Small clinics, vets and teaching labs keep telling us they want to sterilise their own instruments instead of sending them out. I'd like us to build a benchtop steam autoclave for them, about 300 a year. It runs at 121 and 134 °C, and it has to cope with wrapped packs and hollow goods and give them back dry. The chamber should hold at least 50 litres, with three layers of packs up to 200 x 400 x 50 mm and 5 kg on each layer. Every cycle needs a paper record.

With the door shut it must stay within 780 mm wide, 900 mm deep and 620 mm high, because there are cupboards above the bench. Keep it under 160 kg empty. Supply is a single-phase 230 V, 32 A socket. Most sites have no water pipe or drain nearby, so it carries its own water, and I'd like three cycles on a filling. The door should open at least 90 degrees and shut with a push of 40 N or less. Nobody may be able to open it under pressure. After a power cut they must still get the load out once the pressure has gone. The vessel must not burst at three times its working pressure; a permanent set at that point is fine. The front gets wiped with ethanol every day.

Aim for a works cost of 4,500 euro, with tooling written off over two years. We're an ordinary lab equipment firm: our own machining, sheet metal, welding and assembly, and the usual outside suppliers for castings, forgings, extrusions, pressings, plastics, rubber, coatings and electronics.

The designer's answer:

**What 134 °C steam does to a door**

Saturated steam at 134 °C stands at about 2.0 bar. I take 2.1 bar as the working pressure, a safety valve at 2.8 bar and 3 bar for sizing. Wrapped and hollow goods trap air that steam will not push out by itself, so the chamber must also be pumped down, several times before the plateau and once more to dry.

The door sets the structure. Over the gasket groove, 193 mm in radius, 3 bar gives 0.3 x π x 193² = 35 kN. Three times working pressure, 6.3 bar, gives 74 kN. Vacuum pulls the other way with over 10 kN.

**Round chamber, services beside it**

A box would suit the packs better. But a flat wall 300 mm wide and 3 mm thick, held at its edges, sees 0.21 x 300² / (2 x 3²) = 1,050 MPa at working pressure. A cylinder of 358 mm bore and the same 3 mm sees 0.63 x 180.5 / 3 = 38 MPa even at 6.3 bar. With a dished rear head it holds about 60 litres. The rack's frame for three trays is 286 mm wide, and its upper corners lie 171 mm from the axis, inside the 179 mm radius.

Pumps and condenser could go under the chamber. The floor is at 63 mm, the condenser needs about 160 and the lagged vessel 391, together 614 mm. That leaves 6 mm under the 620 limit for a cover and clearances. So the chamber sits 80 mm left of centre, and a bay about 204 mm wide on its right takes most of the services. The left corners above and below the round vessel hold the clean and used water tanks.

**One beam, one pin, one bolt**

A handwheel asks the user to squeeze the gasket. A bayonet ring needs a large machined ring with lugs all round, which is poor value at 300 a year. I use a beam across the door instead, held by a hinge pin at one end and a motor-driven bolt at the other, 480 mm apart. The door plate pushes on its middle through a stud and a pair of spherical washers, so the plate can square itself to the rim.

At 6.3 bar the middle carries 73.7 kN x 480 / 4 = 8.84 kN m. Two 25 mm bars of S355, 53 mm deep, would reach 378 MPa, over the 345 MPa yield. A 25 mm block welded between them brings this to about 340 MPa, after taking out the stud's hole, and to about 162 MPa at 3 bar.

The bolt moves 45 mm on a screw of 1.5 mm lead: 30 turns, or 9 s at 200 rpm. The lead angle is 3 degrees, so the screw does not run back. The bolt's tapered tip enters the tongue before the door is home, then draws it in. The user only has to push the door as far as its switch.

**Sealing both ways**

The silicone gasket has two lips. Steam presses the inner one on the rim, and room air presses the outer one on under vacuum. The lips fold 1.2 mm when the door is locked, while the beam gives about 0.5 mm at working pressure. A dovetail holds the gasket, so it can be changed without glue.

The door plate stands 2 mm off the rim. With only 0.2 mm of play on the stud, vacuum would load the plate's retainer, and a 2 mm sheet would bend. So the retainer is turned from 4 mm plate, with a recess 2.2 mm deep. That gives 2.4 mm of play, and the rim takes the load. The gasket then folds into its groove, which has 88 mm² for a section of 79.

**Locked while there is pressure, open after a power cut**

A diaphragm cylinder, fed from the chamber, pushes a pin into a groove of the bolt from 0.05 bar, whatever the controller does. The exhaust valve is normally open, so a power cut vents the chamber. The user then lifts a plug in the top cover and winds the bolt up with an 8 mm nut driver. The contactor's coil is fed through the bolt's switch, so the heaters are dead while the door is unlocked.

**Steam, drying and 32 amps**

Boiling water on the chamber floor would wet the packs. A drilled aluminium block makes the steam outside, with four 1.1 kW cartridges. 4.4 kW divided by 2.64 MJ/kg gives 1.7 g/s, and the chamber holds about 100 g of steam, so one filling takes about a minute plus what condenses on the load.

A steam jacket would keep the wall hot for drying, but it means a second shell of about 14 kg and more pressure welds. A bonded 1.5 kW heating mat does the job. With 0.9 A for the controls the total is 26.5 A, or 6.1 kW.

**How the pieces are made at 300 a year**

- The shell is laser cut, rolled and welded, with its port holes cut in the flat. Rim and door plate are turned, and the rim is faced after welding.
- The cabinet is folded sheet: 1.2 mm for the skins, 2 mm for the front, rear and inner panels and 3 mm for the base. This asks for plain bends and corner reliefs.
- An injection tool for the 537 x 500 mm door cover would be spread over only 600 machines. Door cover and fascia are vacuum formed ABS instead. That asks for draft, generous radii and a single skin, so the fixing posts are glued in.
- The tanks are rotationally moulded polypropylene with rounded corners. Their fittings are welded in afterwards.
- The beam is cut plate, welded, and its bush holes are reamed in line after welding.

Pumps, valves, sensors, lock motor, interlock cylinder, display, 57 mm printer, heaters, relays, fan and quick couplings are bought.

**Order of assembly**

The vessel is welded and tested with water, then gets its heater and lagging. The front panel is welded to the base. The used tank goes in, then the vessel with its rear cradle, then the partition. A 5 mm laminate keeps the hot yoke off the front panel. Fascia, lock block, clean tank, pumps, steam generator, condenser, valves and pipes follow. Then come rack and trays, the door and the lock's drive. Rear panel, sides and top close it.

**Check against the brief**

- 121 and 134 °C: provided for, at about 1.0 and 2.0 bar; both cycles are still to be run.
- Chamber volume: met, about 60 litres.
- Packs: met. A tray is 241 x 498 mm inside. The lowest headroom is 64 mm, over the middle tray, where a rack tie crosses.
- Layer load of 5 kg: met. A runner sees about 22 MPa, and 304 yields at about 210.
- Size: met, about 702 wide over the switch and a rear foot, 812 deep over the safety valve, 561 high. The larger tanks bring the width to about 762.
- Mass: estimated at 135 kg; to be confirmed on the scales.
- Supply: met, 26.5 A.
- Paper record: provided for, by the panel printer; that every cycle prints is to be tested with the control program.
- Door opening: met, 100.5 degrees.
- Closing push: to be tested, with the plate loose on its stud. I estimate 18 N where the switch trips, without what the loose plate may add.
- No opening under pressure, and access after a power cut: provided for, to be tested.
- Three times working pressure: to be tested. The beam comes within a few MPa of yield, and the yoke's ears may take a set.
- Wrapped and hollow loads, dry: to be tested.
- Three cycles on a filling: missed. Between the level sensors lie roughly 96 x 536 x 46 mm, about 2.4 litres, enough for one or two cycles. That is the price of putting the tanks in the corners. The fill pump can top up from a can. Before release both tanks must grow 60 mm to the left, one above and one below the yoke's ear, so that the hinge screws still go in between them: if one cycle takes all 2.4 litres, which is to be measured, three need 7.2, and 110 mm of water in each, on average 130 mm wide and 536 mm long, makes 7.7. The cabinet widens with them but the door cover can't: its edge would lie 85 mm beyond a hinge pin only 39 mm off the front panel, and hit the panel. Still to be worked out are the tanks' floors, level sensors, fittings and hoses, because the clean tank is now only 84 to 118 mm high inside, and what covers the 60 mm of front panel left beside the door. The model still has the smaller tanks and the narrower cabinet.
- Ethanol: the ABS is to be tested for cracking.
- Works cost: not costed. Before release, parts, hours and tooling spread over 600 machines must be added up against the 4,500 euro. Vacuum forming, folded sheet, the rolled shell, the single bolt and the heating mat serve it.

design.py (build123d, millimetres) builds the pieces and their assembly, and ends with product, the parts list, where each made piece names the folder of its shop programs. Its other words: bodies: what moves as one, the first standing still; joins: how the copies of a body hold; joints: a tree, each at 0 in the pose drawn; stops: copies that meet at the end of a range; couples: gears, screws, belts and cables; followers: pushed along until they touch; springs: their two ends; order: each copy with the way it comes from, and how far; show: about six seconds of the product at work; bends: pressed aside as the other moves; carries: the load of its use; yearly: how many are made in a year; spec: the ratings, loads, sizes and flows of such a product; harnesses: wires and cables with their ends, holds and runs, cut to length; fills: oil, gas, sand, potting or vacuum in a vessel, not drawn. Part 1 of 3:

FILE: design.py
from math import asin, atan2, cos, degrees, radians, sqrt, tan

from build123d import *


X, Y, Z = Vector(1, 0, 0), Vector(0, 1, 0), Vector(0, 0, 1)
CUT, KEEP = Mode.SUBTRACT, Mode.INTERSECT


def at(x, y, z, way=Z, across=None):
    """A place whose z axis points along way."""
    return Plane((x, y, z), x_dir=across or (Y if abs(way.X) == 1 else X), z_dir=way).location


# Cabinet; its sheets share one origin, on the bench under the middle of the front panel
HALF, DEPTH, FLOOR, TOP, SEAM_Z = 345, 660, 60, 560, 485
SKIN, SHEET, BASE_T, BRACKET_T, LIP, TOP_R = 1.2, 2, 3, 5, 22, 4
MID, INNER, DECK, BACK = (FLOOR + TOP) / 2, HALF - SKIN, FLOOR + BASE_T, DEPTH - SKIN
VENT, VENT_PITCH, VENT_COUNT, VENT_BANDS = (20, 5), (41, 12), (12, 3), (140, 406)
FEET = [Pos(side * x, y) for x, y in ((286, 26), (322, 634)) for side in (-1, 1)]
EDGE_BREAK = 0.3  # the panels' cut edges are brushed off by this much before coating; with 0 they are as cut
WELD_COLLAR = 14.8  # DIN 929 M12

# Door cover and fascia, drawn with y up and z toward the user
FRONT = at(0, 0, 0, -Y)
ABS_WALL, DRAFT, EDGE_R, BOW, BOW_R = 3, 2, 6, 68, 1300
DOOR_EDGE, FASCIA_EDGE, DOOR_GAP, FASCIA_GAP = 192, 196, 3, 0.18
FASCIA_X = (FASCIA_EDGE + HALF) / 2
BAND_H, BAND_X, BAND_R, BAND_RISE, BAND_SLOPE = 150, -150, 28, 12, 52
POCKET_Z, POCKET_H, POCKET_X, POCKET_R, POCKET_DEEP, POCKET_SLOPE = 294, 110, 310, 24, 34, 15
RELIEF_X, RELIEF_DEEP, NOTCH_X, NOTCH_H, NOTCH_DEEP = -326, 14, -330, 130, 62.5  # room to swing
GRIP_X, GRIP_D, GRIP_RUN, GRIP_Z, GRIP_W = 204, 50, 54, 48, 22  # finger slot in the door's edge, clear of the pocket's floor
CUP_L, CUP_DEEP, CUP_WALL = 96, 22, 2.4  # closed cup behind that slot
PLUG_D, SEAM_LAP = 20, 12  # flush plug over the lock's hand drive, and the rail behind the side seams
DISPLAY_SIZE, PRINTER_SIZE, BEZEL_R, LEDGE, REBATE = (80, 103), (87, 63), 4, 4, 1.4
ROCKER, ROCKER_CUT = at(HALF, 3, 288, X), (20.2, 30.2)
POST_D, POST_RISE, POST_PILOT = 16, 222, (3.3, 14)

# Vessel, drawn along its axis
AXIS_X, AXIS_Z, BORE_R, WALL, SHELL_Y, HEAD_Y = -80, 300, 179, 3, 50, 550
VESSEL, SHELL_R = at(AXIS_X, 0, AXIS_Z, Y), BORE_R + WALL
RIM_Y, RIM_R, COLLAR_R, MOUTH_R, YOKE_R, YOKE_T, BREAK_T = 4, 196, 208, 203, 212, 20, 5
YOKE_BACK = SHEET + BREAK_T + YOKE_T
CROWN_R, KNUCKLE_R, HEAD_SKIRT = 2 * BORE_R, 36, 10  # torispherical head
CROWN_ANGLE = degrees(asin((BORE_R - KNUCKLE_R) / (CROWN_R - KNUCKLE_R)))
CROWN_Y = HEAD_Y + HEAD_SKIRT + CROWN_R - (CROWN_R - KNUCKLE_R) * cos(radians(CROWN_ANGLE))
MAT_T, LAGGING, LAGGING_END = 1.5, 12, 633
LAGGING_R = SHELL_R + MAT_T + LAGGING
G14, G14_CORE, G14_PITCH = 13.16, 11.8, 1.337  # ISO 228 G1/4
G12, G12_CORE, G12_PITCH = 20.96, 19.2, 1.814  # ISO 228 G1/2
G34, G34_CORE, G112, G112_PITCH = 26.44, 24.5, 47.8, 2.309  # ISO 228 G3/4 and G1 1/2
BOSS_L, SMALL_BOSS, LARGE_BOSS = 22, 22, 30
PORTS = {"air": (0, 165, SMALL_BOSS), "gauge": (0, 252, SMALL_BOSS), "steam": (0, 380, SMALL_BOSS), "lock": (0, 122, SMALL_BOSS),
         "probe": (0, 208, LARGE_BOSS), "drain": (90, 78, LARGE_BOSS)}  # angle, y, boss
PODS = {"sensor": (0, 310, 22), "power": (0, 480, 22)}
PORT = {name: VESSEL * Rot(0, 0, angle) * at(BORE_R + BOSS_L, 0, y, X) for name, (angle, y, _) in (PORTS | PODS).items()}
PORT["safety"] = VESSEL * Pos(0, 0, CROWN_Y + BOSS_L - 1)  # the valve stands outside the rear panel

# Rack and trays
ROD, RACK_HALF, RACK_R, RACK_YS, LEVELS = 6, 140, 20, (35, 537), (-72, 3, 78)
RUNNER_W, RUNNER_H, RUNNER_T, RUNNER_L, RACK_LUG_L = 14, 16, 1.2, 520, 24
TRAY_W, TRAY_L, TRAY_H, TRAY_T, TRAY_RIM, TRAY_Y, LIFTER_SLOT = 243, 500, 30, 1, 12.5, 290, (60, 8)
TRAY_PULL = TRAY_Y + TRAY_L / 2 + TRAY_RIM - RIM_Y

# Door, hinge and lock
SPAN, HINGE_Y, EYE_R, PIN_D, RUN_FIT = 240, -39, 18, 20, 0.1
BAR_T, BAR_GAP, BUSH_D, BUSH_FLANGE = 25, 25, 24, 2
HINGE_H, HINGE_GAP, HINGE_WEB, SWING = 120, 79.4, 21, 100.5
PLATE_Y, PLATE_R, PLATE_T, GROOVE_IN, GROOVE_OUT, GROOVE_FLOOR, DOVETAIL = -11, 198, 13, 181, 193, 6, 1.2
LIP_FOLD = 1.2  # the gasket's lips taper and lie flat enough to slide on a dry rim
GASKET_H = RIM_Y - PLATE_Y - GROOVE_FLOOR + LIP_FOLD
LINER_Y = HINGE_Y + EYE_R + SHEET
SEAT_D, SEAT_H, SEAT_DEEP, DOOR_PAD_T, WEB_HALF, WEB_BACK = 30, 9.6, 14, 6, 150, 12  # the seat takes DIN 6319 washers C17 and D19
RETAINER_T, RETAINER_DEEP = 4, 2.2  # under vacuum the plate meets the rim before its retainer meets the stud
HINGE = Pos(AXIS_X - SPAN, HINGE_Y, AXIS_Z)
HINGE_BLOCK = HINGE * Pos(0, 0, (HINGE_GAP - BAR_GAP) / 2 - BAR_T - BUSH_FLANGE)
BLOCK_X, BLOCK_Y, BLOCK_Z, SLOT_H, SLOT_END = (-30, 30), (-25, 30), (-40, 65), 28, 22.5
LOCK = Pos(AXIS_X + SPAN, YOKE_BACK - BLOCK_Y[0], AXIS_Z)
STROKE, LEAD, NUT_T, CATCH_Z, CATCH_STROKE, GUIDE_X = 45, 1.5, 12, 36, 4, -16
JOURNAL_D, THRUST_T, BRACKET_Z, MOTOR_SPACER, TONGUE_TIP = 14, 1.5, 140.5, 25, 22
MOTOR_Z, MOTOR_CAN = BRACKET_Z + MOTOR_SPACER, Pos(35, 0)
SWITCH_TRAVEL, CAM_LIFT, CAM_LOW, CAM_HIGH = 7, 1.5, 5.5, 8  # the switches trip after 1 mm
BOLT = LOCK * Pos(0, 0, BLOCK_Z[1])
SPINDLE, RELEASE_PLUG = BOLT * Pos(0, 0, NUT_T + STROKE), LOCK * Pos(0, 0, TOP - AXIS_Z)
INTERLOCK, INTERLOCK_IN = LOCK * at(0, BLOCK_Y[1], CATCH_Z, Y), at(32, 0, 40, X)
SWITCHES = [LOCK * at(0, BLOCK_Y[1], 0, Y), *(BOLT * at(BLOCK_X[1] + BRACKET_T, 0, z, X) for z in (CAM_LOW, STROKE + CAM_HIGH))]
PRESSED = (SWITCH_TRAVEL - 1, CAM_LIFT, 0)  # door shut, bolt down, bolt up
TONGUE_HOLE, TONGUE_HOLE_D = Pos(0, -0.25, BAR_GAP), 20.5

# Service bay
WALL_X, WALL_Y, WALL_TOP, CRADLE_Y, FOOT_T = 140, 92, 550, 540, 3
TANK_YS, TANK_R, TANK_WALL, TANK_BOSS_D, TANK_NECK_D, TANK_FLANGE = (6, 550), 8, 4, 19, 56, 4
TANK_SECTION = [(-328, 240), (-202, 240), (-202, 184), (-306, 80), (-328, 80)]  # x, and the distance over or under the vessel's axis
TANKS = {"clean": (1, 518, (426, 392)), "used": (-1, 208, (74, 100))}  # side, roof, and the sloping floor at each end
TANK_PORTS = {tank: {name: at(x, TANK_YS[1] + TANK_FLANGE, z, Y) for name, (x, z) in row.items()} for tank, row in (
    ("clean", {"outlet": (-308, 413), "empty": (-276, 440), "full": (-262, 486), "vent": (-222, 498)}),
    ("used", {"pump": (-240, 124), "blow-down": (-286, 171), "full": (-308, 156), "vent": (-308, 188)}))}
TANK_DRAIN = TANK_PORTS["used"]["drain"] = at(-224, SHEET, 95, -Y)
TANK_NECKS = {"clean": at(-283, SHEET, 473, -Y), "used": at(-283, SHEET, 127, -Y)}
CLEAN, USED = TANK_PORTS.values()
TANK_VENTS, VENT_PIPE_L, LEVEL_SENSORS = [CLEAN["vent"], USED["vent"]], 105, [CLEAN["empty"], USED["full"], CLEAN["full"]]
GEN_R, GEN_L, GEN_SPACER, JACKET_T, CARTRIDGE_D, CARTRIDGE_L, SPOT_D, SPOT_DEEP = 45, 200, 12, 10, 16, 150, 24, 2
GENERATOR = Pos(222, 300, DECK + GEN_SPACER)
GEN_PORTS, GEN_CUTOUT = [at(GEN_R - SPOT_DEEP, 0, z, X) for z in (30, 170)], at(0, GEN_R - SPOT_DEEP, 150, Y)
GEN_PROBE, GEN_EARTH = Pos(-30, 0, GEN_L), at(0, -36, GEN_L, Z, -Y)
GEN_BORES = [Rot(0, 0, angle) * Pos(30, 0, GEN_L) for angle in range(45, 360, 90)]
GEN_FEET = [Rot(0, 0, angle) * at(30, 0, 0, -Z) for angle in range(60, 360, 120)]
AIR_VALVE, EXHAUST_VALVE, WATER_VALVE = VALVES = [at(WALL_X, y, z, X, way) for y, z, way in ((153, 190, Y), (135, 105, Y), (470, 235, -Y))]
VALVE_IN, VALVE_OUT = Pos(-12, 0, 45), Pos(12, 0, 45)
WATER_PUMP, WATER_IN, WATER_OUT = Pos(205, 395, DECK), Pos(25, 0, 66), at(65, 0, 30, X)
VACUUM_PUMP, VACUUM_IN, VACUUM_OUT = Pos(228, 490, DECK), Pos(30, 0, 114), at(-30, 38, 82, Y)
CHANGEOVER, CHANGE_IN, CHANGE_WASTE, CHANGE_PUMP = Pos(240, 557, DECK), at(45, 0, 29, X), at(-45, 0, 29, -X), Pos(16, 0, 55)
FILL_PUMP, FILL_IN, FILL_OUT = Pos(-262, BACK - SHEET - 38, DECK), at(0, 38, 37, Y), Pos(0, -14, 70)
CONDENSER, COIL_W, COIL_Y, COIL_Z, TUBE_PITCH = Pos(205, 618, DECK), 130, -25, 83, 36
FIN_SIZE, FIN_T, FIN_PITCH, FIN_COUNT, HAIRPIN_D, HAIRPIN_WALL = (32, 144), 0.2, 3, 41, 10, 0.9
TUBE_ROWS = [(k - 1.5) * TUBE_PITCH for k in range(4)]
TUBE_ENDS = [CONDENSER * at(80, COIL_Y, COIL_Z + z, X) for z in TUBE_ROWS]
FAN = CONDENSER * at(0, 0, COIL_Z, Y)
AIR_FILTER = at(155, -3, 190, -Y)
UNIONS, UNION_MOUTH = [PORT["air"], PORT["steam"], *(GENERATOR * p for p in GEN_PORTS), PORT["lock"], *TANK_VENTS], Pos(0, 0, 30)
ELBOWS = [USED["blow-down"] * Rot(0, 0, 90), USED["pump"] * Rot(0, 0, 20), AIR_FILTER * at(0, 0, -BOSS_L, -Z)]
DRAIN_ELBOW, ELBOW_MOUTH = PORT["drain"] * Rot(0, 0, 180), at(30, 0, 12, X)
TEE, TEE_MOUTHS = CLEAN["outlet"] * Rot(0, 0, -90), [ELBOW_MOUTH, Rot(0, 0, 180) * ELBOW_MOUTH]
PIPE_D, PIPE_WALL, PIPE_R, SOCKET = 8, 1, TUBE_PITCH / 2, 10
PIPES = {"air": (AIR_VALVE * VALVE_OUT, UNIONS[0] * UNION_MOUTH, 220),
         "feed": (WATER_PUMP * WATER_OUT, UNIONS[2] * UNION_MOUTH, 324),
         "steam": (UNIONS[3] * UNION_MOUTH, UNIONS[1] * UNION_MOUTH, 324),
         "drain": (DRAIN_ELBOW * ELBOW_MOUTH, EXHAUST_VALVE * VALVE_IN, 220),
         "exhaust": (EXHAUST_VALVE * VALVE_OUT, TUBE_ENDS[3], 324),
         "return": (TUBE_ENDS[2], TUBE_ENDS[1], 310),
         "lock": (UNIONS[4] * UNION_MOUTH, INTERLOCK * INTERLOCK_IN, 222),
         "suction": (TUBE_ENDS[0], CHANGEOVER * CHANGE_IN, 324)}  # two mouths, and the x of the run between them

COUPLINGS = [place * Pos(0, 0, SHEET) for place in (TANK_DRAIN, FILL_PUMP * FILL_IN * Rot(0, 0, 180))]
COUPLING_FLATS, COUPLING_HEAD, COUPLING_L, THROAT_R, POPPET_ROOM_R = 19, 6, 20, 2.75, 4.5
NOSE_R, NOSE_L, NOSE_BORE, NOSE_GROOVE, PLUG_GRIP = 4, 12, 4, 0.3, 11  # the 8 mm plug
NOSE_TIP, POPPET_STEM, POPPET_HEAD, POPPET_R, POPPET_LIFT = COUPLING_HEAD - NOSE_L, 5, 1.5, 3.5, 3
SEAL_Z, SEAL_BORE, SEAL_CORD, SNAP_Z, SNAP_GAP, SNAP_WIRE = 1.5, 7.5, 1.5, 4, 7, 1.3
SPRING_ENDS, SPRING_WIRE = (1 - COUPLING_L, NOSE_TIP - POPPET_STEM - POPPET_HEAD), 0.7

# Electrics
BOARD, BOARD_SIZE, BOARD_T, STANDOFF_L = at(WALL_X + 8, 195, 480, X), (160, 100), 1.6, 10
BOARD_HOLES = [Pos(x, y) for x in (-75, 0, 75) for y in (-45, 45)]
SOCKETS = {  # on the board: JST series, x, y, angle, nets from pin 1
    "J1": ("VH", 72, 30, 270, "DC GND"), "J2": ("XH", 72, 8, 270, "ARMED WALL ARMED BOILER ARMED MAINS"),
    "J3": ("VH", 20, -41, 0, "ARMED WATER +24V VACUUM"),
    "J4": ("XH", -24, -42, 0, "+24V AIR +24V EXHAUST +24V FILL +24V CHANGE +24V FAN REFILL_A REFILL_B"),
    "J5": ("XH", 52, -42, 0, "FORCE SENSE_HI SENSE_LO RETURN T_WALL RETURN T_BOILER RETURN +5V PRESSURE GND"),
    "J6": ("XH", -52, -42, 0, "CLEAN GND USED GND FULL GND"), "J7": ("XH", -72, 0, 90, "MOTOR_B MOTOR_A SHUT GND +24V ARMED FREE GND"),
    "J8": ("XH", -46, 42, 0, "+5V GND DISPLAY_RX DISPLAY_TX +24V GND PRINTER_BUSY PRINTER_TX")}
RELAYS = [at(WALL_X, y, 485, X) for y in (325, 380)]
SUPPLY, TERMINALS = at(WALL_X, 475, 460, X), at(WALL_X, 310, 385, X)
BOILER_FUSE, WALL_FUSE, CONTROL_FUSE = FUSES = [at(WALL_X, y, 388, X) for y in (362, 392, 422)]
MAINS_FILTER, CONTACTOR = at(270, BACK - SHEET, 460, -Y), at(190, BACK - SHEET, 485, -Y)
GLAND, GLAND_D, GLAND_L, CORD_D = at(270, BACK, 320, Y), 25, 28, 15
FUSE_CAPS = [Pos(x, 0) for x in (-15, 15)]
REAR_FACE, STUD_FLANGE, LUG_T = BACK - SHEET, 0.8, 1
EARTHED = [  # studs, with x along the lug: the cord's, then the two of each bonding lead
    ("Rear panel-1", at(215, REAR_FACE, 360, -Y, -Z)),
    ("Rear panel-1", at(210, REAR_FACE, 420, -Y, -X)), ("Partition-1", at(WALL_X, 527, 440, X, Y)),
    ("Rear panel-1", at(318, REAR_FACE, 345, -Y, Z)), ("Right panel-1", at(INNER, 590, 345, -X, Z)),
    ("Rear panel-1", at(-318, REAR_FACE, 345, -Y, Z)), ("Left panel-1", at(-INNER, 590, 345, X, Z)),
    ("Rear panel-1", at(120, REAR_FACE, 510, -Y, -X)), ("Top cover-1", at(120, 605, TOP - SKIN, -Z, -X)),
    ("Partition-1", at(WALL_X, 215, 135, X, -Z)), ("Base-1", at(215, 215, DECK, Z, -X)),
    ("Partition-1", at(WALL_X, 110, 247, X, -Y)), ("Yoke-1", at(170, YOKE_BACK, 245, Y, X)),
    ("Partition-1", at(WALL_X, 266, 262, X, -Y)), ("Partition-1", at(WALL_X, 430, 285, X, Z))]  # for the generator and the supply
EARTH_STUDS = [place * Pos(0, 0, STUD_FLANGE) for _, place in EARTHED]
GROMMETS = [at(FASCIA_X, 0, z, Y) for z in (458, 156)]
WALL_TIES = {  # y, z, the way of the bundle, and how far its middle stands off the sheet
    "mains": (508, 348, Y, 6.5), "heaters": (435, 345, Y, 7), "mid": (275, 340, Y, 3.5), "cross": (215, 345, Y, 4), "over": (418, 536, Y, 3),
    "loads": (186, 390, Z, 4.5), "down": (186, 262, Z, 4.5), "front": (235, 225, Y, 4), "rear": (385, 235, Y, 4), "edge": (508, 265, Y, 3),
    "pumps": (418, 175, Z, 2.5), "sensors": (245, 395, Z, 2.5), "lock": (112, 410, Z, 4)}
CRADLE_TIES = {"hose top": (-150, 536, X, 4.5), "hose mid": (40, 536, X, 4.5), "hose side": (118, 465, Z, 4.5),
               "hose low": (AXIS_X, 98, X, 4.5), "hose floor": (AXIS_X, 80, X, 4.5),
               "level side": (88, 445, Z, 2.5), "level top": (-120, 510, X, 2.5), "level left": (-295, 300, Z, 2)}
FRONT_TIES = {"display": (240, 495, Z, 3), "between": (235, 355, Z, 2.5), "printer": (240, 215, Z, 2.5), "rocker": (278, 350, Z, 4)}
TIES = ({name: at(WALL_X, y, z, X, way) for name, (y, z, way, _) in WALL_TIES.items()}
        | {name: at(x, CRADLE_Y + SHEET, z, Y, way) for name, (x, z, way, _) in CRADLE_TIES.items()}
        | {name: at(x, SHEET, z, Y, way) for name, (x, z, way, _) in FRONT_TIES.items()})

# Screws, each at the face under its head
M5, M5_CLEAR, CLINCH_HOLE = 5, 5.5, 6.4
TOP_SCREWS, UPPER_SCREWS, LOWER_SCREWS = ([at(side * HALF, 40, z, X * side) for side in (1, -1)] for z in (511, 455, 73))
TOP_REAR_SCREWS = [at(x, DEPTH, TOP - 13, Y) for x in (-300, 300)]
SIDE_REAR_SCREWS = [at(side * (HALF - 14), DEPTH, z, Y) for side in (1, -1) for z in (110, 455)]
REAR_SCREWS = [at(x, BACK, 73, Y) for x in (-290, 0, 290)]
FASCIA_SCREW = Pos(HALF, 0, 99) * Rot(0, 0, -DRAFT) * at(0, -18, 0, X)
CRADLE_SCREWS = [at(x, CRADLE_Y + 14, FLOOR, -Z) for x in (-290, 100)]
WALL_FOOT_SCREWS = [at(WALL_X + 12, y, FLOOR, -Z) for y in (110, 440)]
WALL_EDGE_SCREWS = [at(WALL_X, CRADLE_Y - 11, z, X) for z in (110, 535)]
LINER_SCREWS = [at(AXIS_X + x, LINER_Y, AXIS_Z + side * (BAR_GAP + BAR_T) / 2, Y) for x in (-206, 206) for side in (-1, 1)]
DOOR_POSTS = [at(x, LINER_Y - SHEET, MID + side * POST_RISE, -Y, Z * side) for x in (-305, 160) for side in (-1, 1)]
FASCIA_POSTS = [at(x, 0, MID + side * POST_RISE, -Y, Z * side) for x in (220, 300) for side in (-1, 1)]
HINGE_HOLES = [at(0, -HINGE_Y, z, Y) for z in (-42, 0, 42)]
BLOCK_HOLES = [at(x, BLOCK_Y[0], z, -Y) for x in (-20, 20) for z in (-26, 26)]
YOKE_BOLTS = [place * hole * Pos(0, 0, YOKE_BACK) for place, row in ((HINGE_BLOCK, HINGE_HOLES), (LOCK, BLOCK_HOLES)) for hole in row]
BRACKET_HOLES = [at(BLOCK_X[1], y, 48, X) for y in (-11, 11)]
MOTOR_TAPS = [at(x, 0, 0, -Z) for x in (-17, 17)]
MOTOR_HOLES = [Pos(0, 0, BRACKET_Z - BRACKET_T) * p for p in MOTOR_TAPS]
RETAINER_HOLES = [Rot(0, 0, angle) * at(26, 0, 0, -Z) for angle in range(30, 360, 120)]
VALVE_HOLES, WATER_HOLES, RELAY_HOLES, SUPPLY_HOLES, TERMINAL_HOLES, CHANGE_HOLES = (
    [Pos(side * x, side * y, FOOT_T) for side in (-1, 1)] for x, y in ((29, 0), (0, 28), (0, 47), (0, 77), (0, 22), (53, 0)))
VACUUM_HOLES = [Pos(x, y, FOOT_T) for x in (-50, 50) for y in (-42, 42)]
DECK_SCREWS = [unit * p for unit, row in ((WATER_PUMP, WATER_HOLES), (VACUUM_PUMP, VACUUM_HOLES), (CHANGEOVER, CHANGE_HOLES),
                                          (FILL_PUMP, VALVE_HOLES)) for p in row]
WALL_SCREWS = [unit * p for units, row in ((VALVES, VALVE_HOLES), (RELAYS, RELAY_HOLES), ([SUPPLY], SUPPLY_HOLES),
                                              ([TERMINALS, *FUSES], TERMINAL_HOLES))
               for unit in units for p in row]
FRAME_HOLES = [at(x, 16, -BASE_T, -Z) for x in (-45, 45)]
FAN_SEAT = 33
FAN_HOLES = [Pos(x, y, FAN_SEAT) for x in (-52.5, 52.5) for y in (-52.5, 52.5)]
FILTER_HOLES = [at(0, y, -SHEET, -Z) for y in (-35, 35)]
FILTER_SCREWS = [unit * p for unit in (MAINS_FILTER, CONTACTOR) for p in FILTER_HOLES]
CLINCH_NUTS = [(sheet, screw * at(0, 0, -stack, -Z)) for sheet, row, stack in (
    ("Base-1", LOWER_SCREWS, SKIN + SHEET + BASE_T), ("Base-1", REAR_SCREWS, SHEET + BASE_T), ("Base-1", DECK_SCREWS, FOOT_T + BASE_T),
    ("Front panel-1", TOP_SCREWS + UPPER_SCREWS, SKIN + SHEET), ("Rear panel-1", TOP_REAR_SCREWS + SIDE_REAR_SCREWS, SKIN + SHEET),
    ("Partition-1", WALL_FOOT_SCREWS, BASE_T + SHEET), ("Partition-1", WALL_SCREWS, FOOT_T + SHEET),
    ("Cradle-1", CRADLE_SCREWS, BASE_T + SHEET), ("Cradle-1", WALL_EDGE_SCREWS, 2 * SHEET),
    ("Condenser frame-1", [CONDENSER * p for p in FRAME_HOLES], BASE_T + SHEET),
    ("Condenser frame-1", [FAN * p for p in FAN_HOLES], FAN_SEAT + SHEET)) for screw in row]

# Turned sections as (radius, z)
SHAFT_R = (PIN_D - RUN_FIT) / 2
RIM = [(RIM_R - 1, RIM_Y), (RIM_R, RIM_Y + 1), (RIM_R, YOKE_BACK), (COLLAR_R, YOKE_BACK), (COLLAR_R, SHELL_Y - 6),
       (SHELL_R + 3, SHELL_Y - 6), (SHELL_R, SHELL_Y)]
PLATE = [(PLATE_R - 1, 0), (PLATE_R, 1), (PLATE_R, PLATE_T), (150, PLATE_T), (30, 33)]
GROOVE = [(GROOVE_IN, GROOVE_FLOOR), (GROOVE_OUT + DOVETAIL, GROOVE_FLOOR), (GROOVE_OUT, PLATE_T), (GROOVE_OUT, PLATE_T + 1), (GROOVE_IN, PLATE_T + 1)]
GASKET = [(GROOVE_IN, 0), (GROOVE_OUT + DOVETAIL + 0.2, 0), (193.7, 4), (189, 4), (189, 6), (GROOVE_OUT, GASKET_H - 1), (192.3, GASKET_H),  # vacuum lip
          (187, 6.7), (181.7, GASKET_H), (GROOVE_IN, GASKET_H - 1), (185, 6), (185, 4), (GROOVE_IN, 4)]  # pressure lip
HINGE_PIN = [(13, 4), (13, 0), (SHAFT_R, 0), (SHAFT_R, 1 - HINGE_H), (8, -HINGE_H), (8, -HINGE_H - 4), (7.5, -HINGE_H - 4.5)]
CLIP_GROOVE = (6, -HINGE_H - 1.55, -HINGE_H - 0.2)  # radius, from, to: DIN 6799 12
BUSH = [(15, BUSH_FLANGE), (15, 0), (BUSH_D / 2 + 0.03, 0), (BUSH_D / 2 + 0.03, 2 - BAR_T), (11.6, 1 - BAR_T)]
STUD = [(7, 11), (8, 10), (8, SEAT_DEEP - SEAT_H), (14.8, SEAT_DEEP - SEAT_H), (14.8, 0.2), (8, 0.2), (8, -41.5), (6.5, -43)]
STUD_RELIEF, STUD_SLOT = (6.5, -5.5, -2.5), 3
LOCK_BOLT = [(SHAFT_R, 0), (SHAFT_R, -86), (4, -95)]  # the taper finds the tongue's eye 6 mm before the door is home
CATCH_GROOVE = (7.5, CATCH_Z - BLOCK_Z[1] - 5.5, CATCH_Z - BLOCK_Z[1] + 3.5)
DRIVE_NUT = [(20.5, NUT_T), (22.5, CAM_HIGH), (22.5, CAM_LOW), (20.5, 0), (7, 0), (7, -15), (6, -16)]
NUT_RELIEF = (6.3, -2, 0)
LEAD_SCREW = [(6.5, 40), (JOURNAL_D / 2 - 0.05, 39.5), (JOURNAL_D / 2 - 0.05, 12), (11, 12), (11, 0), (5, 0), (5, -62), (4, -63)]
LEAD_GROOVE = (4.5, 20.15, 21.3)  # DIN 6799 9
LEAD_RELIEF = (4, -3, 0)
FILTER_BODY = [(14, 12), (14, 0), (G12 / 2, 0), (G12 / 2, -8.5), (9, -10)]
FILTER_RELIEF = (9, -3, 0)

# Blind holes as (diameter, depth, drill, drilled depth)
YOKE_TAP, PANEL_TAP, DOWEL_SEAT = (10, 16, 8.5, 20), (M5, 12, 4.2, 15), (6, 12, 5.8, 15)
INTERLOCK_TAP, BOLT_TAP, RING_TAP, CUTOUT_TAP = (12, 8, 11, 10), (14, 18, 13, 20), (14, 8, 13, 10), (4, 8, 3.3, 11)
BOILER_TAP, CARTRIDGE_TAP, UNION_TAP = (G34, 15, G34_CORE, 178), (18, 13, CARTRIDGE_D, CARTRIDGE_L + 2), (G14, 14, G14_CORE, GEN_R)
PROBE_TAP, PROBE_WELL = (10, 12, 9, 14), (6.1, 62)
CATCH_D, BOLT_BORE, SHAFT_SEAT, GUIDE_HOLE_D, FILTER_BORE, RING_T = 6.2, (10.5, 54), (6, 13, 5.8, 14), 6.3, 10, 6
RING_KEY, FLOOR_PORT, FLOOR_PORT_D = 8, at(0, 14, 3, Y), 5


# ---------------------------------------------------------------- features
def block(x, y, z, mode=Mode.ADD):
    """A box between two values on each axis."""
    with Locations((min(x), min(y), min(z))):
        Box(*(abs(b - a) for a, b in (x, y, z)), align=Align.MIN, mode=mode)


def pad(size, z0, z1, radius=0, place=Pos(), mode=Mode.ADD):
    """A centred rectangle, extruded from z0 to z1."""
    with BuildSketch(place * Pos(0, 0, z0)) as outline:
        RectangleRounded(*size, radius) if radius else Rectangle(*size)
    extrude(outline.sketch, z1 - z0, mode=mode)


def hexagon(flats, z0, z1, place=Pos(), mode=Mode.ADD):
    with BuildSketch(place * Pos(0, 0, z0)) as outline:
        RegularPolygon(flats / 2, 6, major_radius=False)
    extrude(outline.sketch, z1 - z0, mode=mode)


def rod(d, z0, z1, places=(Pos(),), mode=Mode.ADD):
    with Locations(*(place * Pos(0, 0, (z0 + z1) / 2) for place in places)):
        Cylinder(d / 2, abs(z1 - z0), mode=mode)


def holes(places, d, depth=8):
    rod(d, -depth, 0, places, CUT)


def tapped(places, d, depth, core, core_depth):
    holes(places, d, depth)
    holes(places, core, core_depth)


def ring(section, mode=Mode.ADD):
    """A closed section, revolved about z."""
    with BuildSketch(Plane.XZ) as outline:
        Polygon(*section, align=None)
    revolve(outline.sketch, Axis.Z, mode=mode)


def shaft(outline, *grooves):
    ring([(0, outline[0][1]), *outline, (0, outline[-1][1])])
    for r, z0, z1 in grooves:
        ring([(r, z0), (r + 5, z0), (r + 5, z1), (r, z1)], CUT)


def strip(place, path, t, width, radius=None):
    """Bent sheet that lies to the left of path, extruded from place."""
    steps = [(Vector(b) - Vector(a)).normalized() for a, b in zip(path, path[1:])]
    lefts = [a.cross(b).Z > 0 for a, b in zip(steps, steps[1:])]
    other = [Vector(p) + Z.cross(a + b) * t / (1 + a.dot(b)) for p, a, b in zip(path, steps[:1] + steps, steps + steps[-1:])]
    with BuildSketch(place) as section:
        Polygon(*path, *other[::-1], align=None)
        for near, far, left in zip(path[1:], other[1:], lefts):
            for corner, outside in ((near, left), (far, not left)):
                fillet(section.vertices().sort_by_distance(corner)[0], (radius or t) + t * outside)
    extrude(section.sketch, width, dir=Plane(place).z_dir)


def sector(r0, r1, z0, z1, middle, angle, mode=Mode.ADD):
    with BuildSketch(Plane.XZ.rotated((0, 0, middle - angle / 2))) as section:
        with Locations((r0, z0)):
            Rectangle(r1 - r0, z1 - z0, align=Align.MIN)
    revolve(section.sketch, Axis.Z, angle, mode=mode)


def rolled(r, t, z0, z1, angle, windows=()):
    """Sheet rolled about z with its seam toward -x; a window is (angle, z, width, length)."""
    with BuildPart() as part:
        sector(r, r + t, z0, z1, 0, angle)
        for middle, z, width, length in windows:
            sector(r - 1, r + t + 1, z - length / 2, z + length / 2, middle, degrees(width / (r + t / 2)), CUT)
    return part.part


def bent(path, d, radius, wall=0):
    """Rod or tube along a flat path."""
    with BuildPart() as part:
        with BuildLine() as line:
            FilletPolyline(*path, radius=radius)
        with BuildSketch(Plane(path[0], z_dir=Vector(path[1]) - Vector(path[0]))):
            Circle(d / 2)
            if wall:
                Circle(d / 2 - wall, mode=CUT)
        sweep(path=line.wire())
    return part.part


def tie_slots(names):
    for name in names:
        for side in (-1, 1):
            pad((6, 3), -SHEET, 0, place=TIES[name] * Pos(0, side * 4), mode=CUT)


def vents(places, count, edge, pitch=VENT_PITCH):
    with BuildPart(mode=Mode.PRIVATE) as slot:
        pad(VENT, -SHEET, 0)
        if edge:
            with BuildSketch():
                Rectangle(*(side + 2 * edge for side in VENT))
            extrude(amount=-edge, taper=45)
    with Locations(*places), GridLocations(*pitch, *count):
        add(slot.part, mode=CUT)


def break_edges(part, t, edge):
    """Chamfers both sides of a sheet's outline and windows, but not its screw holes."""
    if edge:
        cut = part.faces().filter_by(lambda face: face.area < t * face.outer_wire().length / 2)
        chamfer(cut.edges().filter_by(lambda e: abs(e.length - t) > 0.01 and not (e.is_closed and e.radius < BORE_R)), edge)


def mounting_foot(size, places):
    pad(size, 0, FOOT_T, 3)
    holes(places, M5_CLEAR)


def sockets(mouths, bore):
    """Compression ends for 8 mm tube, and the passage behind them."""
    for mouth in mouths:
        hexagon(14, -SOCKET, 0, mouth)
    rod(12, -bore, -SOCKET, mouths)
    tapped(mouths, PIPE_D, SOCKET, 6, bore)


# ---------------------------------------------------------------- cabinet
def make_base():
    half, rear, top = INNER - SHEET, BACK - SHEET, FLOOR + LIP
    with BuildPart() as part:
        strip(at(0, rear - 8, 0, -Y), [(-half, top), (-half, FLOOR), (half, FLOOR), (half, top)], BASE_T, rear - SHEET - 16)
        strip(at(8 - half, 0, 0, X), [(SHEET, top), (SHEET, FLOOR), (rear, FLOOR), (rear, top)], BASE_T, 2 * half - 16)
        rod(WELD_COLLAR + 0.2, FLOOR, DECK, FEET, CUT)
        rod(M5_CLEAR, 0, 20, [GENERATOR * p for p in GEN_FEET], CUT)
        holes(CRADLE_SCREWS + WALL_FOOT_SCREWS + [CONDENSER * p for p in FRAME_HOLES], M5_CLEAR)
        holes(LOWER_SCREWS + REAR_SCREWS + DECK_SCREWS, CLINCH_HOLE)
    return part.part


def make_front_panel(edge=EDGE_BREAK):
    with BuildPart() as part:
        strip(Pos(0, 0, FLOOR), [(-INNER, 52), (-INNER, 0), (INNER, 0), (INNER, 52)], SHEET, TOP - FLOOR - 8)
        strip(at(6 - INNER, 0, 0, X), [(LIP, TOP - SKIN), (0, TOP - SKIN), (0, MID)], SHEET, 2 * INNER - 12)
        rod(2 * MOUTH_R, 0, SHEET, [VESSEL], CUT)
        pad((50, 30), 0, 60, 4, LOCK * at(2, 0, 0, -Y), CUT)
        pad((26, 36), -60, 0, place=ROCKER, mode=CUT)
        break_edges(part, SHEET, edge)
        holes(YOKE_BOLTS, 11, YOKE_BACK)
        holes([AIR_FILTER], SMALL_BOSS + 0.2)
        rod(25, 0, SHEET, GROMMETS, CUT)
        rod(14, 0, SHEET, [TANK_DRAIN], CUT)
        rod(G112 + 1.2, 0, SHEET, TANK_NECKS.values(), CUT)
        holes(FASCIA_POSTS, 4.5)
        holes(LOWER_SCREWS, 6)
        holes(TOP_SCREWS + UPPER_SCREWS, CLINCH_HOLE)
        tie_slots(FRONT_TIES)
    return part.part


def make_rear_panel(edge=EDGE_BREAK):
    with BuildPart() as part:
        strip(Pos(0, 0, FLOOR), [(INNER, BACK - LIP), (INNER, BACK), (-INNER, BACK), (-INNER, BACK - LIP)], SHEET, TOP - FLOOR - 6)
        break_edges(part, SHEET, edge)
        holes([GLAND, VESSEL * Pos(0, 0, BACK)], GLAND_D + 0.5)
        rod(PIPE_D + 2, 0, DEPTH, TANK_VENTS, CUT)
        rod(14, 0, SHEET, [FILL_PUMP * FILL_IN], CUT)
        holes([MAINS_FILTER * p for p in FUSE_CAPS], 20.5)
        holes(REAR_SCREWS + FILTER_SCREWS, M5_CLEAR)
        holes(TOP_REAR_SCREWS + SIDE_REAR_SCREWS, CLINCH_HOLE)
        vents([at(x, BACK, z, Y) for x, z in ((FAN.position.X, FAN.position.Z), (AXIS_X, 480))], (5, 13), edge, (24, 9))
    return part.part


def side_panel(edge):
    top = SEAM_Z - 1
    with BuildPart() as part:
        strip(Pos(0, 0, FLOOR), [(HALF, 1), (HALF, DEPTH), (HALF - LIP, DEPTH)], SKIN, top - FLOOR)
        break_edges(part, SKIN, edge)
        holes(UPPER_SCREWS + LOWER_SCREWS + SIDE_REAR_SCREWS, 6)
        vents([at(HALF, DEPTH / 2, z, X) for z in VENT_BANDS], VENT_COUNT, edge)
    return part.part


def make_right_panel(edge=EDGE_BREAK):
    with BuildPart() as part:
        add(side_panel(edge))
        pad(ROCKER_CUT, -SHEET, 0, place=ROCKER, mode=CUT)
    return part.part


def make_left_panel(edge=EDGE_BREAK):
    with BuildPart() as part:
        add(side_panel(edge))
        mirror(about=Plane.YZ, mode=Mode.REPLACE)
    return part.part


def make_seam_rail():
    with BuildPart() as part:
        strip(at(0, DEPTH / 2 - 42, 0, -Y), [(-14, -SEAM_LAP - 6), (0, -SEAM_LAP - 6), (0, SEAM_LAP)], SKIN, DEPTH - 84)
    return part.part


def make_top_cover(edge=EDGE_BREAK):
    hem = SEAM_Z + 1
    with BuildPart() as part:
        strip(at(0, DEPTH - 6, 0, -Y), [(HALF, hem), (HALF, TOP), (-HALF, TOP), (-HALF, hem)], SKIN, DEPTH - 7, TOP_R)
        strip(at(6 - HALF, 0, 0, X), [(DEPTH, TOP - LIP), (DEPTH, TOP), (DEPTH / 2, TOP)], SKIN, 2 * HALF - 12, TOP_R)
        for side in (-1, 1):
            block((side * INNER, side * HALF), (DEPTH - 6, DEPTH), (hem, TOP - 7))
        break_edges(part, SKIN, edge)
        holes(TOP_SCREWS + TOP_REAR_SCREWS, 6)
        holes([RELEASE_PLUG], PLUG_D)
    return part.part


def make_partition():
    x = WALL_X - SHEET
    with BuildPart() as part:
        strip(at(0, CRADLE_Y, 0, -Y), [(x + LIP, WALL_TOP), (x, WALL_TOP), (x, DECK), (x + LIP, DECK)], SHEET, CRADLE_Y - WALL_Y)
        rod(36, 0, 20, [PORT[name] for name in ("lock", "air", "probe", "gauge", "sensor", "steam", "power")], CUT)
        holes(WALL_EDGE_SCREWS, M5_CLEAR)
        holes(WALL_FOOT_SCREWS + WALL_SCREWS, CLINCH_HOLE)
        holes([BOARD * p for p in BOARD_HOLES], 4.2, STANDOFF_L)
        tie_slots(WALL_TIES)
    return part.part


def make_cradle():
    left, right, rear = -336, WALL_X - SHEET, CRADLE_Y + SHEET
    with BuildPart() as part:
        strip(Pos(0, 0, DECK + 6), [(right, rear - LIP), (right, rear), (left, rear)], SHEET, WALL_TOP - DECK - 6)
        strip(at(left, 0, 0, X), [(CRADLE_Y, MID), (CRADLE_Y, DECK), (CRADLE_Y + LIP, DECK)], SHEET, right - left - 6)
        with BuildSketch(VESSEL * Pos(0, 0, CRADLE_Y)):
            Circle(LAGGING_R + 1.5)
            Rectangle(100, 2 * LAGGING_R, align=(Align.CENTER, Align.MIN), mode=CUT)
            Circle(SHELL_R)
        extrude(amount=SHEET, mode=CUT)
        with BuildSketch(Plane.XZ.offset(-rear)) as windows:
            for side, roof, (first, last) in TANKS.values():
                floor = first + (last - first) * (rear - TANK_YS[0]) / (TANK_YS[1] - TANK_YS[0])
                with BuildSketch():
                    Polygon(*tank_section(side), align=None)
                    with Locations((0, (roof + floor) / 2)):
                        Rectangle(2 * HALF, roof - floor, mode=KEEP)
            fillet(windows.vertices(), TANK_R)
            offset(amount=0.5)
        extrude(amount=SHEET, mode=CUT)
        block((left, left + 10), (CRADLE_Y, rear), (SEAM_Z - 24, SEAM_Z - SEAM_LAP), CUT)  # clears the seam rail
        holes(CRADLE_SCREWS + WALL_EDGE_SCREWS, CLINCH_HOLE)
        tie_slots(CRADLE_TIES)
    return part.part


def make_fascia_bracket():
    x = HALF - ABS_WALL - FASCIA_GAP
    with BuildPart() as part:
        strip(Pos(0, 0, FASCIA_SCREW.position.Z - 10), [(x - 28 * tan(radians(DRAFT)), -28), (x, 0), (x - 28, 0)], BRACKET_T, 20)
        holes([FASCIA_SCREW], M5, 10)
    return part.part


# ---------------------------------------------------------------- formed covers
def on_bow(z):
    """The floor of a rebate in the fascia at that height."""
    return Pos(FASCIA_X, MID, BOW - BOW_R) * Rot(-degrees(asin((z - MID) / BOW_R)), 0, 0) * Pos(0, 0, BOW_R - REBATE)


DISPLAY, PRINTER = on_bow(462), on_bow(151)


def cover_body(left, right, inset=0):
    """The bowed front with its band, from left to right; inset by the wall it is the room inside."""
    bow_axis = [at(0, MID, BOW - BOW_R, X)]
    spread = 2 * BAND_RISE * tan(radians(BAND_SLOPE)) - inset / cos(radians(BAND_SLOPE))
    with BuildPart() as band:
        with BuildSketch(Pos(BAND_X + HALF, AXIS_Z, BOW - BAND_RISE)):
            RectangleRounded(2 * (HALF + spread), BAND_H + 2 * spread, BAND_R + spread)
        extrude(amount=2 * BAND_RISE + 1, taper=BAND_SLOPE)
        rod(2 * (BOW_R + BAND_RISE - inset), -2 * HALF, 2 * HALF, bow_axis, KEEP)
        fillet(band.faces().sort_by(Axis.Z)[-1].edges(), 8 - inset)
    with BuildPart() as body:
        pad((4 * HALF, TOP), -BOW, 2 * BOW, place=Pos(0, MID))
        rod(2 * (BOW_R - inset), -2 * HALF, 2 * HALF, bow_axis, KEEP)
        add(band.part)
        fillet(body.faces().filter_by(GeomType.CYLINDER).sort_by(SortBy.AREA)[-1].inner_wires()[0].edges(), 16 + inset)
        with BuildSketch(Pos((left + right) / 2, MID)):
            Rectangle(right - left - 2 * inset, TOP - FLOOR - 2 * inset)
        extrude(amount=2 * BOW, taper=DRAFT, mode=KEEP)
        sides = body.faces().filter_by(lambda face: abs(face.normal_at().Z) < 0.1)
        fillet(sides.edges().filter_by(lambda edge: edge.center().Z > 1), EDGE_R - inset)
    return body.part


def fascia_body(inset=0):
    grow = inset / cos(radians(POCKET_SLOPE))
    with BuildPart() as pocket:
        with BuildSketch():
            RectangleRounded(2 * (POCKET_H + grow), POCKET_H + 2 * grow, POCKET_R + grow)
        extrude(amount=POCKET_DEEP + inset, taper=POCKET_SLOPE)
        fillet(pocket.faces().sort_by(Axis.Z)[-1].edges(), 14 + inset)
    with BuildPart() as body:
        add(cover_body(FASCIA_EDGE, HALF, inset))
        add(at(POCKET_X - POCKET_H, POCKET_Z, BOW + BAND_RISE + 1, -Z) * pocket.part, mode=CUT)
        fillet(body.edges(Select.NEW), 5.5 - inset)
    return body.part


def make_door_cover():
    with BuildPart() as part:
        add(cover_body(-HALF, DOOR_EDGE))
        add(cover_body(-HALF, DOOR_EDGE, ABS_WALL), mode=CUT)
        split(bisect_by=Plane.XY.offset(DOOR_GAP))
        block((-HALF, RELIEF_X), (FLOOR, TOP), (0, RELIEF_DEEP), CUT)
        pad((60, NOTCH_H), 0, NOTCH_DEEP, 10, Pos(NOTCH_X - 30, AXIS_Z), CUT)
        with BuildSketch(Pos(GRIP_X, POCKET_Z, GRIP_Z)):
            SlotCenterToCenter(GRIP_RUN, GRIP_D, rotation=90)
        extrude(amount=GRIP_W, mode=CUT)
    return part.part


GRIP_CUP = FRONT * Pos(DOOR_EDGE - ABS_WALL - 0.1, POCKET_Z) * Rot(0, -DRAFT, 0) * at(0, 0, GRIP_Z + GRIP_W / 2, X)


def make_grip_cup():
    with BuildPart() as part:
        pad((CUP_L + 6 * CUP_WALL, GRIP_W + 2 * CUP_WALL), -CUP_DEEP - CUP_WALL, 0, 4)
        pad((CUP_L, GRIP_W), -CUP_DEEP, 0, 2, mode=CUT)
    return part.part


def make_fascia():
    with BuildPart() as part:
        add(fascia_body())
        add(fascia_body(ABS_WALL), mode=CUT)
        split(bisect_by=Plane.XY.offset(FASCIA_GAP))
        for place, size in ((DISPLAY, DISPLAY_SIZE), (PRINTER, PRINTER_SIZE)):
            pad([s + 0.6 for s in size], 0, 3, BEZEL_R, place, CUT)
            pad([s - 2 * LEDGE for s in size], -5, 0, BEZEL_R, place, CUT)
        pad(ROCKER_CUT, -5, 0, place=FRONT.inverse() * ROCKER, mode=CUT)
        holes([FRONT.inverse() * FASCIA_SCREW], 6)
    return part.part


def post_top(y, glue):
    """Where a post that stands on the plane y meets the inside of the bow, less a glue line."""
    r = BOW_R - ABS_WALL
    return Pos(0, 0, y + BOW - BOW_R + sqrt(r ** 2 - POST_RISE ** 2) - glue) * Rot(0, degrees(asin(POST_RISE / r)), 0)


DOOR_POST_TOP, FASCIA_POST_TOP = post_top(LINER_Y - SHEET, 0.1), post_top(0, 0.2)


def post(top):
    with BuildPart() as part:
        rod(POST_D, 0, BOW)
        split(bisect_by=Plane(top), keep=Keep.BOTTOM)
        holes([at(0, 0, 0, -Z)], *POST_PILOT)
    return part.part


def make_door_post():
    return post(DOOR_POST_TOP)


def make_fascia_post():
    return post(FASCIA_POST_TOP)


# ---------------------------------------------------------------- vessel
SHELL = (BORE_R, WALL, SHELL_Y, HEAD_Y, 359.9)
BLANKET = (SHELL_R + MAT_T, LAGGING, SHELL_Y, LAGGING_END, 359,
           [(angle, y, d + 2, d + 2) for angle, y, d in (PORTS | PODS).values()] + [(90, CRADLE_Y + 45, 118, 100)])
JACKET = (GEN_R, JACKET_T, 0, GEN_L, 358,
          [(degrees(atan2(p.position.Y, p.position.X)), p.position.Z, 26, 24) for p in (*GEN_PORTS, GEN_CUTOUT)])


def make_shell():
    with BuildPart() as part:
        add(rolled(*SHELL))
        for angle, y, d in PORTS.values():
            holes([Rot(0, 0, angle) * at(SHELL_R + 1, 0, y, X)], d + 0.4)
    return part.part


def head_line():
    """The inside of the dished head, from its crown outward."""
    with BuildLine(mode=Mode.PRIVATE) as line:
        crown = JernArc((0, 0), (1, 0), CROWN_R, CROWN_ANGLE)
        knuckle = JernArc(crown @ 1, crown % 1, KNUCKLE_R, 90 - CROWN_ANGLE)
        Line(knuckle @ 1, knuckle @ 1 + Y * HEAD_SKIRT)
    return line.wire()


def make_head():
    with BuildPart() as part:
        with BuildSketch(Plane.XZ):
            with BuildLine():
                add(head_line())
                offset(amount=WALL, side=Side.RIGHT)
            make_face()
        revolve(axis=Axis.Z)
        Hole(LARGE_BOSS / 2 + 0.2)
    return part.part


def make_rim():
    with BuildPart() as part:
        ring([(BORE_R, RIM_Y), *RIM, (BORE_R, SHELL_Y)])
    return part.part


def yoke_plate(y, t):
    with BuildPart() as part:
        with BuildSketch(Plane.XY.offset(y)) as outline:
            Circle(YOKE_R)
            with Locations((14, 0)):
                Rectangle(2 * SPAN + 60, 130)
            fillet(outline.vertices(), 10)
            Circle(RIM_R + 0.2, mode=CUT)
            with Locations((SPAN + 2, 0)):
                RectangleRounded(50, 30, 4, mode=CUT)
        extrude(amount=t)
        holes([VESSEL.inverse() * p for p in YOKE_BOLTS], 11, YOKE_BACK)
    return part.part


def make_yoke():
    return yoke_plate(SHEET + BREAK_T, YOKE_T)


def make_thermal_break():
    return yoke_plate(SHEET, BREAK_T)


def tube(outside, inside, z0, z1):
    with BuildPart() as part:
        rod(outside, z0, z1)
        if inside:
            rod(inside, z0, z1, mode=CUT)
    return part.part


def make_small_boss():
    return tube(SMALL_BOSS, G14, -BOSS_L, 0)


def make_large_boss():
    return tube(LARGE_BOSS, G12, -BOSS_L, 0)


def make_blanket():
    return rolled(*BLANKET)


def make_end_pad():
    return tube(2 * LAGGING_R, LARGE_BOSS + 2, 0, LAGGING)


def make_filter_body():
    with BuildPart() as part:
        shaft(FILTER_BODY, FILTER_RELIEF)
        tapped([at(0, 0, FILTER_BODY[-1][1], -Z)], *RING_TAP)
        holes([FLOOR_PORT], FLOOR_PORT_D, 28)  # drains the chamber's floor
        Hole(FILTER_BORE / 2)
    return part.part


def make_filter_ring():
    with BuildPart() as part:
        rod(RING_TAP[0], 0, RING_T)
        hexagon(RING_KEY, 0, RING_T, mode=CUT)
    return part.part

# ---------------------------------------------------------------- rack and trays
RACK_LOW = -RACK_R - sqrt((BORE_R - RACK_R - ROD / 2) ** 2 - (RACK_HALF - RACK_R) ** 2)
RACK_PATH = [(-RACK_HALF, 94), (-RACK_HALF, RACK_LOW), (RACK_HALF, RACK_LOW), (RACK_HALF, 94)]
RUNNERS = [at(AXIS_X + side * (RACK_HALF - ROD / 2), TRAY_Y - 4, AXIS_Z + z + RUNNER_H / 2 - RUNNER_T, -Y * side, X * side)
           for z in LEVELS for side in (-1, 1)]
RACK_TIES = [at(AXIS_X, y, AXIS_Z + z, X) for y, z in (  # the rear ones stop the trays
    *((RACK_YS[1] + ROD, level - TRAY_H / 2 - ROD) for level in LEVELS), (RACK_YS[0] + ROD, LEVELS[-1] - TRAY_H - ROD))]
LUG_LOW = RACK_LOW - ROD - 0.3
RACK_LUGS = [VESSEL * Pos(side * sqrt((BORE_R - ROD / 2) ** 2 - LUG_LOW ** 2), -LUG_LOW, y) for y in RACK_YS for side in (-1, 1)]


def make_rack_frame():
    return bent(RACK_PATH, ROD, RACK_R)


def make_runner():
    """A channel that carries the tray's rim, guides it and keeps it from tipping."""
    half = RUNNER_H / 2
    with BuildPart() as part:
        strip(Pos(0, 0, -RUNNER_L / 2), [(-RUNNER_W, -half), (0, -half), (0, half), (-8, half)], RUNNER_T, RUNNER_L)
    return part.part


def make_rack_tie():
    return tube(ROD, 0, -RACK_HALF - ROD, RACK_HALF + ROD)


def make_rack_lug():
    """Lies under a corner of the rack, so that this can't roll in the bore."""
    return tube(ROD, 0, -RACK_LUG_L / 2, RACK_LUG_L / 2)


def make_tray():
    low = TRAY_T - TRAY_H
    with BuildPart() as part:
        for way, half, length in ((-Y, TRAY_W / 2, TRAY_L - 12), (X, TRAY_L / 2, TRAY_W - 12)):
            path = [(-half - TRAY_RIM, 0), (-half, 0), (-half, low), (half, low), (half, 0), (half + TRAY_RIM, 0)]
            strip(at(0, 0, 0, way) * Pos(0, 0, -length / 2), path, TRAY_T, length)
        with BuildSketch(Plane.XY.offset(low)):
            with GridLocations(28, 28, 8, 17):
                Circle(5)
        extrude(amount=TRAY_T, mode=CUT)
        pad(LIFTER_SLOT, -TRAY_L, TRAY_L, place=at(0, 0, -11, Y), mode=CUT)
    return part.part


# ---------------------------------------------------------------- door
def make_door_plate():
    with BuildPart() as part:
        shaft(PLATE)
        ring(GROOVE, CUT)
        rod(SEAT_D + 0.2, 0, SEAT_DEEP, mode=CUT)
        tapped(RETAINER_HOLES, *PANEL_TAP)
    return part.part


def make_retainer():
    with BuildPart() as part:
        add(tube(66, 17, -RETAINER_T, 0))
        rod(SEAT_D + 0.2, -RETAINER_DEEP, 0, mode=CUT)
        rod(M5_CLEAR, 0, RETAINER_T, RETAINER_HOLES, CUT)
    return part.part


def make_door_pad():
    return tube(2 * RIM_R, 72, 0, DOOR_PAD_T)


def make_gasket():
    with BuildPart() as part:
        ring(GASKET)
    return part.part


BEAM_FRONT = [(SPAN - WEB_HALF, -22), (150, -23), (SPAN - 40, -35), (SPAN + 40, -35), (SPAN + WEB_HALF, -24)]
WEB_DEEP = WEB_BACK - BEAM_FRONT[2][1]


def make_beam_bar():
    end = 2 * SPAN + 23
    with BuildPart() as part:
        with BuildSketch() as outline:
            Polygon((-EYE_R, -EYE_R), (20, -EYE_R), *BEAM_FRONT, (2 * SPAN - 4, -4), (end, -4), (end, EYE_R), (-EYE_R, EYE_R), align=None)
            fillet(outline.vertices().sort_by_distance((-EYE_R, EYE_R))[0], EYE_R)
            Circle(BUSH_D / 2, mode=CUT)
        extrude(amount=BAR_T)
        tapped(BAR_HOLES, *PANEL_TAP)
    return part.part


BAR_HOLES = [at(p.position.X - HINGE.position.X, EYE_R, BAR_T / 2, Y) for p in LINER_SCREWS[::2]]
STUD_HOLE = at(SPAN, WEB_BACK, BAR_GAP / 2, Y)


def make_centre_block():
    """A third layer of the beam, where the bending is greatest."""
    with BuildPart() as part:
        with BuildSketch():
            Polygon(*BEAM_FRONT, (SPAN + WEB_HALF, WEB_BACK), (SPAN - WEB_HALF, WEB_BACK), align=None)
        extrude(amount=BAR_GAP)
        holes([STUD_HOLE], 16, WEB_DEEP)
    return part.part


def make_tongue():
    with BuildPart() as part:
        with BuildSketch(Pos(0, TONGUE_TIP - EYE_R)):
            Circle(EYE_R)
            Rectangle(2 * EYE_R, LOCK.position.Y - HINGE_Y + TONGUE_TIP - EYE_R + 4, align=(Align.CENTER, Align.MAX))
        extrude(amount=BAR_GAP)
        holes([TONGUE_HOLE], TONGUE_HOLE_D, BAR_GAP)
    return part.part


def turned(outline, *grooves):
    with BuildPart() as part:
        shaft(outline, *grooves)
    return part.part


def make_centre_stud():
    with BuildPart() as part:
        shaft(STUD, STUD_RELIEF)
        pad((STUD_SLOT, 20), STUD[-1][1], STUD[-1][1] + STUD_SLOT, mode=CUT)  # a screwdriver sets the gasket's squeeze
    return part.part


def make_door_liner():
    left, right = -332, DOOR_EDGE - 6
    with BuildPart() as part:
        pad((right - left, TOP - FLOOR - 12), 0, SHEET, 5, at((left + right) / 2, LINER_Y, MID, -Y))
        pad((46, NOTCH_H), 0, 30, 3, HINGE * at(0, 0, 0, Y), CUT)
        pad((70, 36), 0, 80, 3, LOCK * at(11, 0, 0, -Y), CUT)
        holes([VESSEL], 40, 30)
        holes(LINER_SCREWS, M5_CLEAR)
        holes(DOOR_POSTS, 4.5)
    return part.part


def make_hinge_block():
    with BuildPart() as part:
        with BuildSketch():
            Circle(EYE_R)
            Rectangle(2 * EYE_R, -HINGE_Y, align=(Align.CENTER, Align.MIN))
            Circle(PIN_D / 2, mode=CUT)
        extrude(amount=HINGE_H / 2, both=True)
        pad((2 * HINGE_WEB, 2 * HINGE_WEB), -HINGE_GAP / 2, HINGE_GAP / 2, mode=CUT)
        tapped(HINGE_HOLES, *YOKE_TAP)
    return part.part


def make_hinge_pin():
    return turned(HINGE_PIN, CLIP_GROOVE)


def make_bush():
    with BuildPart() as part:
        shaft(BUSH)
        Hole(PIN_D / 2)
    return part.part
